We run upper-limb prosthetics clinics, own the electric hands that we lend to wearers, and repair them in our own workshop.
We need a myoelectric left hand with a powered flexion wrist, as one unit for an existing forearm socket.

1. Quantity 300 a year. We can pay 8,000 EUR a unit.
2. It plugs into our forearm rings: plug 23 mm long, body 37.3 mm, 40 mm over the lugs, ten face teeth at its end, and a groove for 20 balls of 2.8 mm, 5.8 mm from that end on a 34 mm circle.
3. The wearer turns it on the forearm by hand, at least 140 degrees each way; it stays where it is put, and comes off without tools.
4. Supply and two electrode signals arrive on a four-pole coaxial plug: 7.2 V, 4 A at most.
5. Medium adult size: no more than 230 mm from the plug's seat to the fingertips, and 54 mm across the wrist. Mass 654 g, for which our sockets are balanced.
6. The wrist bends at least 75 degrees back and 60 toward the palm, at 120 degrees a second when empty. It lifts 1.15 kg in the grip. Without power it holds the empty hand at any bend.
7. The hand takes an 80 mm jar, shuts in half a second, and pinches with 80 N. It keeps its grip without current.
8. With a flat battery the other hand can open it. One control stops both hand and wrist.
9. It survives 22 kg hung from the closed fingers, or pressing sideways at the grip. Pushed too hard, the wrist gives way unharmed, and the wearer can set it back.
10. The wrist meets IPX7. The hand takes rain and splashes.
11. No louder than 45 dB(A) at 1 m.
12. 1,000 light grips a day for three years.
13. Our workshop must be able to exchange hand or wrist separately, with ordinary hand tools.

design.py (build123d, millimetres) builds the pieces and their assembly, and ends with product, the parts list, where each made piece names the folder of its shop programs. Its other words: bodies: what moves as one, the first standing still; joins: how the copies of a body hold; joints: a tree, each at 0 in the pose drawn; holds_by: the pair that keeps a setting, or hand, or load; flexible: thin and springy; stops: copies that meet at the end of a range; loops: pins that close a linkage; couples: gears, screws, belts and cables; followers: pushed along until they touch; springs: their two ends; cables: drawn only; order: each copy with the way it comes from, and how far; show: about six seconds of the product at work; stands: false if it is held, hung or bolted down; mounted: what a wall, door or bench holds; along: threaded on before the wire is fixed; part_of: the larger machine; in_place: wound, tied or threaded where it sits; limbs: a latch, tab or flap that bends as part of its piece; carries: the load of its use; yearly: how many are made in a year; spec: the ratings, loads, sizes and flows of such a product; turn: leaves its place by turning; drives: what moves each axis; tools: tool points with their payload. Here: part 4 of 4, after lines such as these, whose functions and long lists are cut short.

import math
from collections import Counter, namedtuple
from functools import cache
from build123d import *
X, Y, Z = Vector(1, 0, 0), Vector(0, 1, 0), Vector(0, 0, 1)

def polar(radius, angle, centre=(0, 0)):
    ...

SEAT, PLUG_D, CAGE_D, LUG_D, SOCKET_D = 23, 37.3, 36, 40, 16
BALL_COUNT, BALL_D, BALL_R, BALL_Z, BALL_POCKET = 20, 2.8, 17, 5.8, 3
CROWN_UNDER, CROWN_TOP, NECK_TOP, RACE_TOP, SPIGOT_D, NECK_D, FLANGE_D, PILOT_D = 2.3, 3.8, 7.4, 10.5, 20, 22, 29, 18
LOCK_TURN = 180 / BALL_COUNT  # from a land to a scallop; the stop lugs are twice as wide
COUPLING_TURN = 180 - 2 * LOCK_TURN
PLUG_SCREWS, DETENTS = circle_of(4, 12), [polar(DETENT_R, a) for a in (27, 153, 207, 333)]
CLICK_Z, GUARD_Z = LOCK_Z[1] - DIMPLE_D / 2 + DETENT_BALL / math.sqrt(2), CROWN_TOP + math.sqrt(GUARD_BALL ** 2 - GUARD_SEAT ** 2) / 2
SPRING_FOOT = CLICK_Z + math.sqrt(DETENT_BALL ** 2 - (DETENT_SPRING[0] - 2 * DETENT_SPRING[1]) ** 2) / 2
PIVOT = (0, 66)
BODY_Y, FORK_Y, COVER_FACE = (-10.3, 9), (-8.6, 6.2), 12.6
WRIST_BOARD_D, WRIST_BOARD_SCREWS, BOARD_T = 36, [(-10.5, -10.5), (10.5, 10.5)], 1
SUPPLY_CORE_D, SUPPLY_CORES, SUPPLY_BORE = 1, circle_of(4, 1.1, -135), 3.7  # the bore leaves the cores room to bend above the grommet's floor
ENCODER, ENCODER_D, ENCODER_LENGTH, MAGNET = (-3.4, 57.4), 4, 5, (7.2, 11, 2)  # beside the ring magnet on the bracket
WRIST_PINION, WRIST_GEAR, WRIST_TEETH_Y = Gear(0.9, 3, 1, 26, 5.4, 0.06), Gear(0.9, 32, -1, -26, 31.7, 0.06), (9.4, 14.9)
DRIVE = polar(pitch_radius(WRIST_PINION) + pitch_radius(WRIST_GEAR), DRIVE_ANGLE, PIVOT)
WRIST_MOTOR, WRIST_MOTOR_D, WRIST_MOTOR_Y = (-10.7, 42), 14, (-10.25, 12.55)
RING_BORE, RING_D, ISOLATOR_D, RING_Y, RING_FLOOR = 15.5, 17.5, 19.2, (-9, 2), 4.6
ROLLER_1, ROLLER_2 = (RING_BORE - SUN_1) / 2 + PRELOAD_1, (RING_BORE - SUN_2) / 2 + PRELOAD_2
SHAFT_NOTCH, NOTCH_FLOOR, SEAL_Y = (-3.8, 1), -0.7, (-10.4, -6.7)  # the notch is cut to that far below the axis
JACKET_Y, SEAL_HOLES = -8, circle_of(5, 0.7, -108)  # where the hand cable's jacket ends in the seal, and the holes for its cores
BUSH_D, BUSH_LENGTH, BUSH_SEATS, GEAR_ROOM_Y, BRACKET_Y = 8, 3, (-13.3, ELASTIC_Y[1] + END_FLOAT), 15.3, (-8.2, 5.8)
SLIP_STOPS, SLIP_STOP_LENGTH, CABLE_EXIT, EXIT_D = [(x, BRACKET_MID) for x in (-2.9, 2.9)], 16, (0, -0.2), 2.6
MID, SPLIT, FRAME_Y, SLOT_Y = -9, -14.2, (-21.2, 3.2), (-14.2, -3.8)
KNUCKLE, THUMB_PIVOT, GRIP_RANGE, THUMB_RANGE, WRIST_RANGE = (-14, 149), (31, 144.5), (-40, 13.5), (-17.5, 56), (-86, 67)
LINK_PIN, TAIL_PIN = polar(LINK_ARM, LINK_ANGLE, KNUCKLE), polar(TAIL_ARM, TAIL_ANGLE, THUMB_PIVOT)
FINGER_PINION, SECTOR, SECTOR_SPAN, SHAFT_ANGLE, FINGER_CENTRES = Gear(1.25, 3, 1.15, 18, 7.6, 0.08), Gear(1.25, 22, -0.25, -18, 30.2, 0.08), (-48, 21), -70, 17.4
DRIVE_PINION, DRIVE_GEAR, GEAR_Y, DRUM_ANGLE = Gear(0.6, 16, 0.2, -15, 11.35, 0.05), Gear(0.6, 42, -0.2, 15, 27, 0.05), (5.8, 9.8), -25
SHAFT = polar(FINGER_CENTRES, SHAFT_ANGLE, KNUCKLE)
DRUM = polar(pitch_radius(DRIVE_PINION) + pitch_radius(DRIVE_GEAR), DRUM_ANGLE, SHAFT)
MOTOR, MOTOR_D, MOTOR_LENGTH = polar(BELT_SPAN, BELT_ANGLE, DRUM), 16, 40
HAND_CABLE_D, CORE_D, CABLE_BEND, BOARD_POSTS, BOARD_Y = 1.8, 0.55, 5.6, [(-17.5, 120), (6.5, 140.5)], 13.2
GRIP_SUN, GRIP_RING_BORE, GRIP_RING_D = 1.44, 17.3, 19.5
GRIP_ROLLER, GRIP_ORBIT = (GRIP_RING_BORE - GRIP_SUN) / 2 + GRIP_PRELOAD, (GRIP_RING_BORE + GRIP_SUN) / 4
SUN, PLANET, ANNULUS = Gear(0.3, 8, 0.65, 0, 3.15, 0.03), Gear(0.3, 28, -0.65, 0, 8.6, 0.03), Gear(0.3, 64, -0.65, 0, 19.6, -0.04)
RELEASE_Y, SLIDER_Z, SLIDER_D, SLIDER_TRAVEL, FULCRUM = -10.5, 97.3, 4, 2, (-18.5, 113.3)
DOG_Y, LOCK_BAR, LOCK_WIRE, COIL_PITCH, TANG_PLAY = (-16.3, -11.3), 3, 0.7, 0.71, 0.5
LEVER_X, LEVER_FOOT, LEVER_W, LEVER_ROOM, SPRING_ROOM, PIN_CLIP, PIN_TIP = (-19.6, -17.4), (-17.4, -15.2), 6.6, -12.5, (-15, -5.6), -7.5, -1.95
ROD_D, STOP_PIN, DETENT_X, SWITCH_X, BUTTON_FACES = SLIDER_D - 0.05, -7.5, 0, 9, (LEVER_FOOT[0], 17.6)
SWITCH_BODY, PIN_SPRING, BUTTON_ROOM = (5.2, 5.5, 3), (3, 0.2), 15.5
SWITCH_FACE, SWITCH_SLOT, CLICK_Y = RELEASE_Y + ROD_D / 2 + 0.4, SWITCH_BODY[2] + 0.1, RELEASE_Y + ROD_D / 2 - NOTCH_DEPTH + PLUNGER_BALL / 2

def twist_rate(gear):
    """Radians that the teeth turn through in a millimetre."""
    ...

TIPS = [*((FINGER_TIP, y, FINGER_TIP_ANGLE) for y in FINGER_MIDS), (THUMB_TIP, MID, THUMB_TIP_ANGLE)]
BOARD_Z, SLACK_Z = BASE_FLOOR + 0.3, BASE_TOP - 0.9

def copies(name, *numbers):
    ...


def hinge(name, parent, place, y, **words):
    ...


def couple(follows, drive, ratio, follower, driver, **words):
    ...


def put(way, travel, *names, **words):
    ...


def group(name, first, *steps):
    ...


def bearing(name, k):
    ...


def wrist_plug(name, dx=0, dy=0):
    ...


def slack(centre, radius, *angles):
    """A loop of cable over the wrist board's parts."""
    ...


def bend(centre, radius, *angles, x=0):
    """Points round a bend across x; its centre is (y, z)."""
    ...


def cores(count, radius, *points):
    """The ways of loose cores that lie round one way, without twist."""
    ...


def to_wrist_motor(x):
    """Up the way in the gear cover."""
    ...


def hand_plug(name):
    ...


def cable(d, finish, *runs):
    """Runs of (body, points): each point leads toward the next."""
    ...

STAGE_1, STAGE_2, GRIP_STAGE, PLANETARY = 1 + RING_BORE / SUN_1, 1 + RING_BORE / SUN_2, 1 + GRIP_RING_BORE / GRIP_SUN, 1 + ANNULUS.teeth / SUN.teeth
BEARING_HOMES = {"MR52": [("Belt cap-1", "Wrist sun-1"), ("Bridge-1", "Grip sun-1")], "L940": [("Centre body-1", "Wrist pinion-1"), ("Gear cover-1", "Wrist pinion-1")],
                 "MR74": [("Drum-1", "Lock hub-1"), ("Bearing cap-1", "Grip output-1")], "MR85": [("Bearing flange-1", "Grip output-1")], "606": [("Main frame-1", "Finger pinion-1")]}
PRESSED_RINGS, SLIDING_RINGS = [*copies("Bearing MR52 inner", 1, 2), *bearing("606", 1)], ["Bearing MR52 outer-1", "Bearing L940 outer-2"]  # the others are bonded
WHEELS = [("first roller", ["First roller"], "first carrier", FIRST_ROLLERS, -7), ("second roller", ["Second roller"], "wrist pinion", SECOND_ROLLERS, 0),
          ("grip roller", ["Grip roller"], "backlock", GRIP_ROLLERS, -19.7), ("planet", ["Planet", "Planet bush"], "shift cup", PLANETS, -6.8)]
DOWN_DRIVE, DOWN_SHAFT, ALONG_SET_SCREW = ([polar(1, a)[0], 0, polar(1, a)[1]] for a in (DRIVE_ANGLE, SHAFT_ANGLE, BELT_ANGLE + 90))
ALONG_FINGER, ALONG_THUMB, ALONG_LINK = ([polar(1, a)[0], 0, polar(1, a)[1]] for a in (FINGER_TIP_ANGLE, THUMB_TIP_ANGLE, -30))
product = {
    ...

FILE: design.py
    "joins": [
        *([a, b, "press"] for a, b in (
            ("Plunger-1", "Main frame-1"), ("Output bush-1", "Belt cap-1"), ("Output bush-2", "Gear cover-1"), ("Cable seal-1", "Output shaft-1"),
            ("Dowel 2x6-1", "Centre body-1"), ("Dowel 2x6-2", "Centre body-1"), ("Dowel 2x10-1", "Centre body-1"), ("Dowel 2x10-2", "Centre body-1"),
            ("Second sun-1", "Carrier disc-1"), ("Output carrier-1", "Wrist pinion-1"), ("Stop pin-1", "Main frame-1"), ("Dowel 2x8-1", "Main frame-1"), ("Dowel 2x8-2", "Main frame-1"),
            ("Thumb bush-1", "Thumb-1"), ("Grip ring-1", "Drum-1"), ("Toothed ring-1", "Drum-1"), ("Sun gear-1", "Lock hub-1"), ("Fast hub-1", "Sun gear-1"),
            ("Drive pinion-1", "Grip output-1"), ("Drive gear-1", "Finger pinion-1"), ("Knuckle pin-1", "Sector-1"), ("Knuckle bush-1", "Side frame-1"), ("Knuckle bush-2", "Main frame-1"),
            ("Tail pin-1", "Thumb-1"), ("Pad pin-1", "Index finger-1"), ("Pad pin-2", "Middle finger-1"), ("Pad pin-3", "Thumb-1"), ("Fulcrum pin-1", "Main frame-1"),
            ("Button-1", "Slider rod-1"), ("Button-2", "Slider rod-1"),
            ("Cup bush-1", "Grip output-1"), ("Needle bearing-1", "Side frame-1"), ("Grommet-1", "Hand plate-1"), ("Long grommet-1", "Base-1"))),
        *([pin, holder, "press"] for name, numbers, holder in (("Dowel 2x6", (3, 4, 5), "Carrier disc-1"), ("Roller pin", range(1, 7), "Output carrier-1"),
                                                               ("Grip roller pin", (1, 2, 3), "Grip carrier-1"), ("Planet pin", (1, 2, 3), "Shift cup-1"), ("Locating pin", (1, 2), "Base-1"),
                                                               ("Link pin", (1, 2, 3), "Wrist gear-1")) for pin in copies(name, *numbers)),
        *([f"Planet bush-{k}", f"Planet-{k}", "press"] for k in (1, 2, 3)),
        *([ring, home, "press" if ring in PRESSED_RINGS else "glue"] for name, homes in BEARING_HOMES.items() for k, pair in enumerate(homes, 1) for ring, home in zip(bearing(name, k), pair)
          if ring not in SLIDING_RINGS),
        # Sealant closes the housing's split faces, and the screws get threadlocker.
        # Both let go for service, and are not listed
        *([a, b, "glue"] for a, b in (("Band-1", "Base-1"), ("Band-1", "Belt cap-1"), ("Band-1", "Gear cover-1"),
                                      ("Ball cage-1", "Crown-1"), ("Coaxial socket-1", "Race-1"), ("Elastic element-1", "Output shaft-1"),
                                      ("Wrist motor pulley-1", "Wrist rotor-1"), ("Wrist pulley-1", "Wrist sun-1"), ("Pulley-1", "Grip sun-1"),
                                      ("Isolator-1", "Centre body-1"), ("Isolator-1", "Wrist ring-1"), ("Magnet-1", "Bracket-1"), ("Encoder-1", "Centre body-1"), ("Finger wire-1", "Middle finger-1"))),
        *([pin, "Bracket-1", "glue"] for pin in (*copies("Locating pin", 3, 4), *copies("Slip stop", 1, 2))),
        ["Bracket-1", "Clamp bush-1", "clamp"], ["Clamp bush-1", "Output shaft-1", "clamp"],
        ["Shell-1", "Hand plate-1", "snap"],  # its cuff is stretched over the rim
    ],
    "joints": [
        # Nine clicks each way; the last 9 degrees, against the lock ring's guard balls, free the forearm
        {"name": "coupling", "type": "hinge", "on": "socket", "moves": "coupling", "at": [0, 0, NECK_TOP], "axis": [0, 0, 1], "range": [-COUPLING_TURN, COUPLING_TURN], "holds_by": ["Detent ball-1", "Lock ring-1"]},
        {"name": "lock ring", "type": "turn-slide", "on": "socket", "moves": "lock ring", "at": [0, 0, CROWN_TOP], "axis": [0, 0, 1], "range": {"turn": [-LOCK_TURN, LOCK_TURN], "slide": [0, 0.5]},
         "holds_by": ["Guard ball-1", "Crown-1"]},
        # The housing's low shoulder is at the back of the hand: 86 degrees that way, 67 toward the palm
        hinge("wrist", "coupling", PIVOT, 0, range=WRIST_RANGE),
        hinge("wrist pinion", "coupling", DRIVE, 12), hinge("first carrier", "coupling", DRIVE, -4), hinge("wrist sun", "coupling", DRIVE, -14), hinge("wrist rotor", "coupling", WRIST_MOTOR, 0),
        hinge("grip", "wrist", KNUCKLE, MID, range=GRIP_RANGE, holds_by=["Backlock spring-1", "Drum-1"]), hinge("link", "grip", LINK_PIN, MID), hinge("thumb", "wrist", THUMB_PIVOT, MID),
        hinge("finger pinion", "wrist", SHAFT, MID), hinge("shift cup", "wrist", DRUM, 3), hinge("backlock", "wrist", DRUM, -10), hinge("grip sun", "wrist", DRUM, -25), hinge("grip rotor", "wrist", MOTOR, 0),
        *(hinge(f"{body} {k}", carrier, place, y) for body, _, carrier, places, y in WHEELS for k, place in enumerate(places, 1)),
        {"name": "slider", "type": "slide", "on": "wrist", "moves": "slider", "at": [0, RELEASE_Y, SLIDER_Z], "axis": [1, 0, 0], "range": [-SLIDER_TRAVEL, SLIDER_TRAVEL], "holds_by": ["Plunger ball-1", "Slider rod-1"]},
        hinge("lever", "wrist", FULCRUM, RELEASE_Y, range=(-7.5, 0)),
        {"name": "release pin", "type": "slide", "on": "wrist", "moves": "release pin", "at": [-10, RELEASE_Y, DRUM[1]], "axis": [1, 0, 0], "range": [-1.7, 0]},
        *({"name": f"click {k}", "type": "slide", "on": "coupling", "moves": f"click {k}", "at": [*p, CLICK_Z], "axis": [0, 0, 1], "range": [0, 1.1]} for k, p in enumerate(DETENTS, 1)),
        {"name": "slider click", "type": "slide", "on": "wrist", "moves": "slider click", "at": [DETENT_X, CLICK_Y, SLIDER_Z], "axis": [0, 1, 0], "range": [0, 0.4]},
    ],
    "stops": [*({"joint": "slider", "at": side * SLIDER_TRAVEL, "between": ["Slider rod-1", "Dowel 2x8-2"]} for side in (-1, 1)),
              *({"joint": "coupling", "at": side * COUPLING_TURN, "between": ["Race-1", "Lock ring-1"]} for side in (-1, 1)),
              *({"joint": "lock ring.turn", "at": side * LOCK_TURN, "between": ["Lock ring-1", "Crown-1"]} for side in (-1, 1)),
              {"joint": "grip", "at": GRIP_RANGE[0], "between": ["Sector-1", "Stop pin-1"]}],
    "loops": [{"between": ["link", "thumb"], "at": [TAIL_PIN[0], MID, TAIL_PIN[1]], "axis": [0, 1, 0]},
              # The pads sit in the shell's tips and take them along
              *({"between": pair, "at": [x, y, z], "axis": [0, 1, 0], "type": "slot", "along": way}
                for pair, ((x, z), y, _), way in zip((["finger skin", "grip"], ["thumb skin", "thumb"]), TIPS[::2], (ALONG_FINGER, ALONG_THUMB)))],
    "limbs": [{"name": "finger skin", "of": "Shell-1", "box": [[-40, -40, 156.3], [30.1, 50, 230]], "at": [KNUCKLE[0], MID, KNUCKLE[1]], "axis": [0, 1, 0], "range": GRIP_RANGE},
              {"name": "thumb skin", "of": "Shell-1", "box": [[31, -40, 139], [80, 20, 205]], "at": [THUMB_PIVOT[0], MID, THUMB_PIVOT[1]], "axis": [0, 1, 0], "range": THUMB_RANGE}],
    "couples": [
        couple("wrist pinion", "wrist", -WRIST_GEAR.teeth / WRIST_PINION.teeth, "Wrist pinion-1", "Wrist gear-1"),
        couple("first carrier", "wrist pinion", STAGE_2, "Second sun-1", "Second roller-1", friction=True, planet=True),
        couple("wrist sun", "first carrier", STAGE_1, "Wrist sun-1", "First roller-1", friction=True, planet=True),
        couple("wrist rotor", "wrist sun", None, "Wrist motor pulley-1", "Wrist pulley-1", belt="Wrist belt-1"),
        *(couple(f"second roller {k}", "first carrier", -RING_BORE / ROLLER_2 / STAGE_2, f"Second roller-{k}", "Wrist ring-1", friction=True, planet=True) for k in range(1, 7)),
        *(couple(f"first roller {k}", "first carrier", -RING_BORE / ROLLER_1, f"First roller-{k}", "Wrist ring-1", friction=True, planet=True) for k in (1, 2, 3)),
        couple("finger pinion", "grip", -SECTOR.teeth / FINGER_PINION.teeth, "Finger pinion-1", "Sector-1"),
        couple("shift cup", "finger pinion", -DRIVE_GEAR.teeth / DRIVE_PINION.teeth, "Drive pinion-1", "Drive gear-1"),
        couple("backlock", "shift cup", PLANETARY, "Sun gear-1", "Planet-1", planet=True),
        *(couple(f"planet {k}", "shift cup", -ANNULUS.teeth / PLANET.teeth, f"Planet-{k}", "Toothed ring-1", planet=True) for k in (1, 2, 3)),
        couple("grip sun", "backlock", GRIP_STAGE, "Grip sun-1", "Grip roller-1", friction=True, planet=True),
        *(couple(f"grip roller {k}", "backlock", -GRIP_RING_BORE / GRIP_ROLLER, f"Grip roller-{k}", "Grip ring-1", friction=True, planet=True) for k in (1, 2, 3)),
        couple("grip rotor", "grip sun", None, "Motor pulley-1", "Pulley-1", belt="Grip belt-1"),
    ],
    "followers": [
        {"joint": "lever", "between": ["Release lever-1", "Button-1"], "toward": 1},
        {"joint": "release pin", "between": ["Release pin-1", "Release lever-1"], "toward": 1},
        {"joint": "lock ring.slide", "between": ["Guard ball-1", "Crown-1"], "toward": -1},
        {"joint": "slider click", "between": ["Plunger ball-1", "Slider rod-1"], "toward": -1},
        *({"joint": f"click {k}", "between": [f"Detent ball-{k}", "Lock ring-1"], "toward": -1} for k in (1, 2, 3, 4)),
    ],
    "springs": [{"copy": "Pin spring-1", "from": ["wrist", [SPRING_ROOM[0], RELEASE_Y, DRUM[1]]], "to": ["release pin", [PIN_CLIP, RELEASE_Y, DRUM[1]]]},
                *({"copy": f"Detent spring-{k}", "from": [f"click {k}", [*p, SPRING_FOOT]], "to": ["coupling", [*p, SEAT]]} for k, p in enumerate(DETENTS, 1))],
    "drives": [
        # The rated torque takes 1.7 A, at 115 degrees a second and for short spells; the speed is without load.
        # Friction helps it hold the rated torque on 0.6 A, 0.6 W; shorting the windings slows a greater load
        {"joint": "wrist", "by": ["Wrist stator-1", "Wrist rotor-1"], "rated": 2.26, "peak": 2.5, "speed": 180},
        # Through 2254:1, less the slip ring's drag and the losses, 10 mNm gives 6.5 N m, and 15 mNm (2 A) the 13.5 N m of a 100 N pinch.
        # The speed is the slow gear's, and 215 in the fast; the brake is the backlock
        {"joint": "grip", "by": ["Grip stator-1", "Grip rotor-1"], "rated": 6.5, "peak": 13.5, "speed": 24, "brake": True},
    ],
    "tools": [{"on": "Thumb-1", "at": [40, MID, 185], "payload_kg": 1.15}],
    # Supply: 7.2 V (6.9 to 7.9), 4 A at most, from the forearm's cell through the coaxial socket and a 6.5 A plug; 3.3 V, 100 mA, from a regulator on each board.
    # On the wrist board a 4 A fuse guards the socket, and a 2 A fuse the hand's cable, plugs and switch; the cell has its own protection. The housing and the hand's frame carry off the motors' heat.
    # Wrist motor (held to 2 A by its shunt, to 2.5 A as it starts, and to less when its thermistor is hot): three-phase bridge on the wrist board; three phase leads, the thermistor's and the Hall sensors' lead.
    # Wrist encoder: analogue input of the wrist board, encoder cable. It reads the hand itself, so the limits hold after the clamp has slipped; the Hall count tells by how much.
    # The magnet is bonded with a pole toward the encoder, the wrist straight. The steel bracket bends its field, so the curve is tabled against the Hall count when the travel is calibrated.
    # Slips can't add up past the stop pins, and the hand is set back by pushing it against the powered drive.
    # Electrodes: divided and filtered inputs of the wrist board, two of the supply's cores. Radio: on the hand board, outside the metal housing.
    # Hand: 7.2 V, the two-wire bus and the switch's return, five-core hand cable through the output shaft. Grip motor (2 A): H-bridge on the hand board, motor cable.
    # Slider switch: the stop. It lies in the hand's supply line (switch cable), and through its return it also takes the power off the wrist's bridge.
    # No two plugs of a board are alike. Wrist board: encoder 3 ways, motor 4, hand 5, Hall sensors 6, and the supply of another series. Hand board: motor 2, switch 3, supply 5.
    # Leads are threaded with their crimped contacts bare, which then snap into the plugs' housings and unlatch for service.
    # Only the cores in the long grommet and the cable seal get their contacts once they are through.
    # Each has a loop in the base's well, so that it is plugged in while the wrist drive is held clear.
    "cables": [
        *(cable(SUPPLY_CORE_D, "grey rubber", ("coupling", *((*core, z) for z in (19.8, SEAT, BOARD_Z + BOARD_T)), (core[0] / 2 + 1.8, (y + 2 * core[1]) / 4, 29.4), (4.6, y, 29), wrist_plug("supply", -4.4, y)))
          for core, y in zip(SUPPLY_CORES, (-3, -1, 1, 3))),  # supply and electrode signals
        *(cable(0.7, "black rubber", ("coupling", wrist_plug("motor", aside), *slack((-6.5, 1), 4.4 - aside, 180, 270, 360), (-3.6 - aside, 7, SLACK_Z), *to_wrist_motor(-8.8 - aside)))
          for aside in (-1.8, -0.6, 0.6, 1.8)),  # wrist motor and thermistor
        cable(0.9, "black rubber", ("coupling", wrist_plug("halls"), *slack((4, 11), 4.2, 215, 280, 350, 420), (-1.5, 15.6, SLACK_Z), *to_wrist_motor(-5.6)[1:])),  # Hall sensors
        cable(1.2, "grey rubber", ("coupling", wrist_plug("encoder"), (8, 13.2, 29.6), *slack((0, 0), 16.8, 40, 15, -10, -35, -57), (5.4, -16.2, SLACK_Z), (2.4, -17.2, SLACK_Z), (0.2, -17.7, 30.55), (-1.4, -18.1, 32.1),
                                   (-2, -18.4, 34.2), *((-2, -18.8, z) for z in (38, 45, 50.5)), *((x, *polar(4, angle, (-14.8, ENCODER[1] - 4))) for x, angle in ((-2.2, 180), (-2.5, 150), (-2.9, 120), (-3.2, 90))),
                                   (ENCODER[0], -12.6, ENCODER[1]), (ENCODER[0], BODY_Y[0], ENCODER[1]))),  # encoder
        # The hand's cable has no jacket on the wrist's side of the seal. Its five fine-stranded cores, in PTFE, lie loose in the duct, and share the wrist's twist over 60 mm
        *(cable(CORE_D, "grey rubber", ("coupling", *core[:-1]), ("wrist", *((x, y, PIVOT[1] + z) for y in (SEAL_Y[0], JACKET_Y))))
          for core, (x, z) in zip(cores(5, 0.5, wrist_plug("hand"), (-1.2, -9.4, 29.8), (-3.6, -6.8, 30), (-6.6, -8, 30), (-7.4, -11.4, 30), (-6.2, -14.4, 29.6), (-3.8, -16.2, 29.5), (-2.2, -16.9, 31), (-1.5, -16.8, 34), (-1, -16.9, 42),
                            (-0.5, -17.4, 52), (-0.4, -17.8, 58), *bend((BUSH_SEATS[0], PIVOT[1] - 4.6), 4.6, 180, 150, 120, 90, x=-0.2), (0, SEAL_Y[0], PIVOT[1])), SEAL_HOLES[::-1])),
        cable(HAND_CABLE_D, "grey rubber", ("wrist", (0, JACKET_Y, PIVOT[1]), *bend((CABLE_EXIT[1] - CABLE_BEND, PIVOT[1] + CABLE_BEND), CABLE_BEND, -90, -67.5, -45, -22.5, 0),
                                            *((*CABLE_EXIT, z) for z in (74, 78, 82.4)), *bend((CABLE_EXIT[1] + CABLE_BEND, 84.6), CABLE_BEND, 180, 160, 140, 120), *bend((1.2, 95.6), 6, -60, -40, -20),
                                            (0.1, 7.4, 95.6), (0.4, 8, 98), (1.2, 9.1, 101), (3, 11.6, 105), (4.4, 15, 111), (4.5, 16, 118), hand_plug("supply"))),  # hand
        cable(1.6, "black rubber", ("wrist", hand_plug("motor"), (-6, 20, 123.6), *bend((SPLIT + MOTOR_LENGTH, 117.6), 5.2, 90, 54, 18, -18, -54, -90, x=-6))),  # grip motor
        cable(1.6, "black rubber", ("wrist", hand_plug("switch"), (7, 18, 127.5), (9, 17.4, 121), (10, 14.6, 114), (10.6, 11, 104), (11, 8, 99.4), *((SWITCH_X + 2.1, y, SLIDER_Z) for y in (3.2, 0, SWITCH_FACE + SWITCH_BODY[1])))),  # switch
    ],
    "order": [
        {"put": ["Crown-1"]}, put(Z, 10, "Ball cage-1"), put(Z, 8, *copies("Guard ball", 1, 2, 3, 4)), put(Z, 10, "Lock ring-1"), put(Z, 12, "Race-1"), {"put": ["Retaining ring-1"], "in_place": "wound"},
        put(Z, 8, *copies("Coupling ball", *range(1, BALL_COUNT + 1))),
        group("coupling top", "Lug ring-1", put(Z, 10, "Coupling body-1"), put(Z, 14, *copies("Screw M3x8", 1, 2, 3, 4))), put(Z, 12, "@coupling top"), put(Z, 25, "Coaxial socket-1"),
        put(Z, 20, *copies("Detent ball", 1, 2, 3, 4)), put(Z, 16, *copies("Detent spring", 1, 2, 3, 4)),
        group("base", "Base-1", put(-Z, 6, "Long grommet-1"), put(Z, 6, *copies("Locating pin", 1, 2))), put(Z, 10, "@base"), put(Z, 28, *copies("Flat screw M3x18", 1, 2, 3, 4)), put(Z, 8, *copies("Board washer", 1, 2)), put(Z, 8, "Wrist board-1"), put(Z, 10, *copies("Screw M2x4", 1, 2)),
        group("gear", "Wrist gear-1", put(Y, 8, *copies("Link pin", 1, 2, 3))),
        # The seals go on the shaft before they are squeezed into their glands, so that the notch's edge can't cut them
        group("output pair", "Output shaft-1", put(-Y, 24, "Shaft seal-2"), put(Y, 14, "@gear"), put(Y, 10, "Elastic element-1"), put(DOWN_DRIVE, 10, "Wrist pinion-1")),
        group("second stage", "Output carrier-1", put(-Y, 6, *copies("Second roller", *range(1, 7))), put(-Y, 10, *copies("Roller pin", *range(1, 7)))),
        group("first stage", "Carrier disc-1", put(Y, 8, "Second sun-1"), put(-Y, 5, "Thrust ball-1"), put(Y, 5, "Thrust ball-2"), put(-Y, 8, *copies("Dowel 2x6", 3, 4, 5)),
              put(-Y, 8, *copies("First roller", 1, 2, 3)), put(-Y, 8, "Roller cage-1"), put(-Y, 10, *copies("Screw M1.6x6", 3, 4, 5))),
        group("ring", "Wrist ring-1", put(Y, 14, "Isolator-1")),
        group("cover", "Gear cover-1", put(-Y, 12, "Output bush-2")),
        group("bracket", "Bracket-1", put(-Y, 5, "Magnet-1"), put(Y, 14, "Clamp bush-1"), put(Z, 6, *copies("Locating pin", 3, 4))),
        group("cap", "Belt cap-1", put(Y, 8, "Output bush-1"), put(Y, 10, "Wave washer-1")),
        # The sun's bearing is pressed on by its inner ring, at the bench; cap and cover slide over the outer rings, and lift off again
        group("sun", "Wrist sun-1", put(-Y, 5, *bearing("MR52", 1)), put(Y, 12, "Wrist pulley-1")),

        group("wrist drive", "Centre body-1", put(Y, 8, *bearing("L940", 1)), put(-Y, 8, "Encoder-1"), put(Y, 20, "Thermal sleeve-1"), put(Y, 5, "Motor O-ring-2"), put(-Y, 5, "Motor O-ring-1"),
              put(Y, 8, *copies("Dowel 2x10", 1, 2)), put(-Y, 8, *copies("Dowel 2x6", 1, 2)), put(Z, 25, "@bracket"), put(Y, 30, "@output pair"), put(-Y, 5, "Shaft seal-1"), put(-Y, 8, "Cable seal-1"),
              put(-Y, 16, "@ring"), put(-Y, 18, "@second stage"), put(-Y, 16, "@first stage"),
              put(Y, 28, "Wrist stator-1", "Wrist rotor-1"), put(-Y, 10, "@sun"), put(-Y, 10, "Wrist motor pulley-1"), {"put": ["Wrist belt-1"], "in_place": "wound"},
              put(Y, 6, *bearing("L940", 2)), put(Y, 14, "Gear plate-1"), put(Y, 12, "@cover"), put(Y, 20, "Screw M1.6x8-2", "Screw M1.6x12-1", *copies("Screw M1.6x10", 1, 2)),
              put(-Y, 10, "@cap"), put(-Y, 16, "Screw M1.6x8-1", *copies("Screw M1.6x6", 1, 2))),
        put(Z, 10, "@wrist drive"), put(-Z, 36, *copies("Screw M2x10", 1, 2, 3, 4)), put(Z, 62, "Band-1"),
        put(Z, 18, *copies("Slip stop", 1, 2)), put(-X, 10, *copies("Disc springs", 1, 2)), put(-X, 20, *copies("Screw M2x10", 5, 6)),
        put(Z, 10, "Hand plate-1"), put(Z, 14, *copies("Screw M3x10", 1, 2)), put(Z, 10, "Grommet-1"),
        group("backlock", "Lock hub-1", put(Y, 10, "Sun gear-1"), put(-Y, 8, "Backlock spring-1")),
        group("carrier", "Grip carrier-1", *(put(-Y, 6, roller) for roller in copies("Grip roller", 1, 2, 3)), put(-Y, 8, *copies("Grip roller pin", 1, 2, 3))),
        *(group(f"planet {k}", f"Planet-{k}", put(-Y, 4, f"Planet bush-{k}")) for k in (1, 2, 3)),
        group("cup", "Shift cup-1", put(-Y, 8, *copies("Planet pin", 1, 2, 3)), *(put(-Y, 6, f"@planet {k}") for k in (1, 2, 3))),
        group("shift", "Fast hub-1", put(-Y, 5, "Slip ring-1"), put(-Y, 8, "Shift spring-1")),
        group("drum", "Drum-1", put(Y, 8, *bearing("MR74", 1)), put(Y, 6, "Planet washer-1"), put(Y, 6, "Toothed ring-1"), put(-Y, 22, "@backlock"), put(Y, 10, "@cup"), put(Y, 10, "@shift"),
              put(-Y, 8, "Lock washer-1"), put(-Y, 8, "Grip ring-1"), put(-Y, 12, "@carrier")),
        group("digits", "Sector-1", put(Y, 20, "Knuckle pin-1"), put(Z, 12, "Link-1"), put(Y, 16, "Link sleeve-1"), put(-Y, 12, "Index finger-1"), put(Y, 12, "Middle finger-1"),
              put(-Y, 10, "Screw M2.5x6-1"), put(Y, 10, "Screw M2.5x6-2"), put(ALONG_LINK, 14, "Thumb-1"), put(Y, 12, "Tail pin-1", "Thumb bush-1"), put(DOWN_SHAFT, 10, "Finger pinion-1")),
        group("side", "Side frame-1", put(Y, 12, "Needle bearing-1"), put(-Y, 9, "Knuckle bush-1")),
        # The drive pinion is pressed on to its shoulder at the bench, where the output's end stands on the anvil
        group("flange", "Bearing flange-1", put(-Y, 6, *bearing("MR85", 1))),
        group("output", "Grip output-1", put(-Y, 4, "Cup bush-1"), put(Y, 14, "@flange"), put(Y, 10, "Drive pinion-1")),
        group("outer bearing", "Bearing cap-1", put(Y, 6, *bearing("MR74", 2))),
        group("bridge", "Bridge-1", put(-Y, 6, *bearing("MR52", 2))),
        # The hand is built, and tried, by itself
        group("hand", "Main frame-1", put(X, 45, "Slider rod-1"), put(-Y, 10, *copies("Dowel 2x8", 1, 2)), put(-X, 8, "Release lever-1"), put(-Y, 24, "Fulcrum pin-1"), put(-X, 5, "Button-1"), put(X, 5, "Button-2"),
              put(Y, 24, "Plunger-1", "Plunger ball-1"), put(Y, 24, "Switch-1"), put(-Z, 8, "Set screw M2x6-1"), put(Y, 10, *bearing("606", 1)), put(Y, 12, "Knuckle bush-2", "Stop pin-1"),
              put(-Y, 40, "@drum"), put(-Y, 8, "Pin spring-1"), put(-X, 22, "Release pin-1"), put(-Y, 8, "Pin clip-1"), put(-Y, 42, "@digits"),
              put(-Y, 14, "@side"), put(-Y, 14, *copies("Screw M2.5x10", 1, 2, 3)), put(-Y, 24, "Thumb axle-1"), put(-Z, 8, *copies("Thumb clip", 1, 2)),
              # The output is screwed into the shift spring by hand, the way that opens it, until its lug meets the wire's end.
              # Only then is the drive gear pressed on, along its helix, while the finger pinion's end stands on an anvil
              put(Y, 6, "@output", lead=COIL_PITCH, at=[DRUM[0], 0, DRUM[1]]), put(Y, 10, "Drive gear-1", lead=2 * math.pi / twist_rate(DRIVE_GEAR), at=[SHAFT[0], 0, SHAFT[1]]),
              put(Y, 10, "@outer bearing"), put(Y, 16, *copies("Flat screw M2x14", 1, 2, 3)),
              put(Y, 36, "Grip stator-1", "Grip rotor-1"), put(-Y, 12, *copies("Screw M1.6x6", 6, 7)), put(-Y, 8, "Grip sun-1"), put(-Y, 8, "Pulley-1"), put(-Y, 10, "Grip belt-1"),
              put(-Y, 10, "@bridge"), put(-Y, 14, *copies("Flat screw M2x12", 1, 2)), put(-Y, 10, "Motor pulley-1"), put(ALONG_SET_SCREW, 5, "Set screw M1.6x2-1"),
              put(Y, 12, *copies("Spacer", 1, 2)), put(Y, 10, "Hand board-1"), put(Y, 18, *copies("Screw M2x14", 1, 2)),
              put(ALONG_FINGER, 12, *copies("Tip pad", 1, 2)), put(ALONG_THUMB, 12, "Tip pad-3"), put(-Y, 12, "Pad pin-1", "Pad pin-3"), put(Y, 12, "Pad pin-2"), put(X, 16, "Finger wire-1")),
        # A short key fits under the plate; a straight driver reaches each side's two screws with the wrist bent the other way
        put(Z, 10, "@hand"),
        *({"put": [f"{name}-{k}"], "path": [[0, 0, -drop], [side * 30, 0, 0]]} for name, drop in (("Flat screw M3x8", 9), ("Screw M2.5x8", 14)) for k, side in ((1, -1), (2, 1))),
        put(Z, 140, "Shell-1"),
    ],
    "show": [
        {"move": {"grip": -20, "wrist": -30}, "seconds": 1.2},
        {"move": {"grip": 12}, "seconds": 0.9},
        {"move": {"wrist": 60}, "seconds": 1.2},
        {"move": {"wrist": -70, "coupling": 54}, "seconds": 1.6},
        {"move": {"wrist": 0, "coupling": 0, "grip": 0}, "seconds": 1.3},
    ],
    "carries": [{"on": ["Index finger-1", "Middle finger-1"], "newtons": 216, "way": [0, 0, 1]}],
    "spec": {"grams": 654, "volts": 7.2, "size": [95, None, 221]},
}
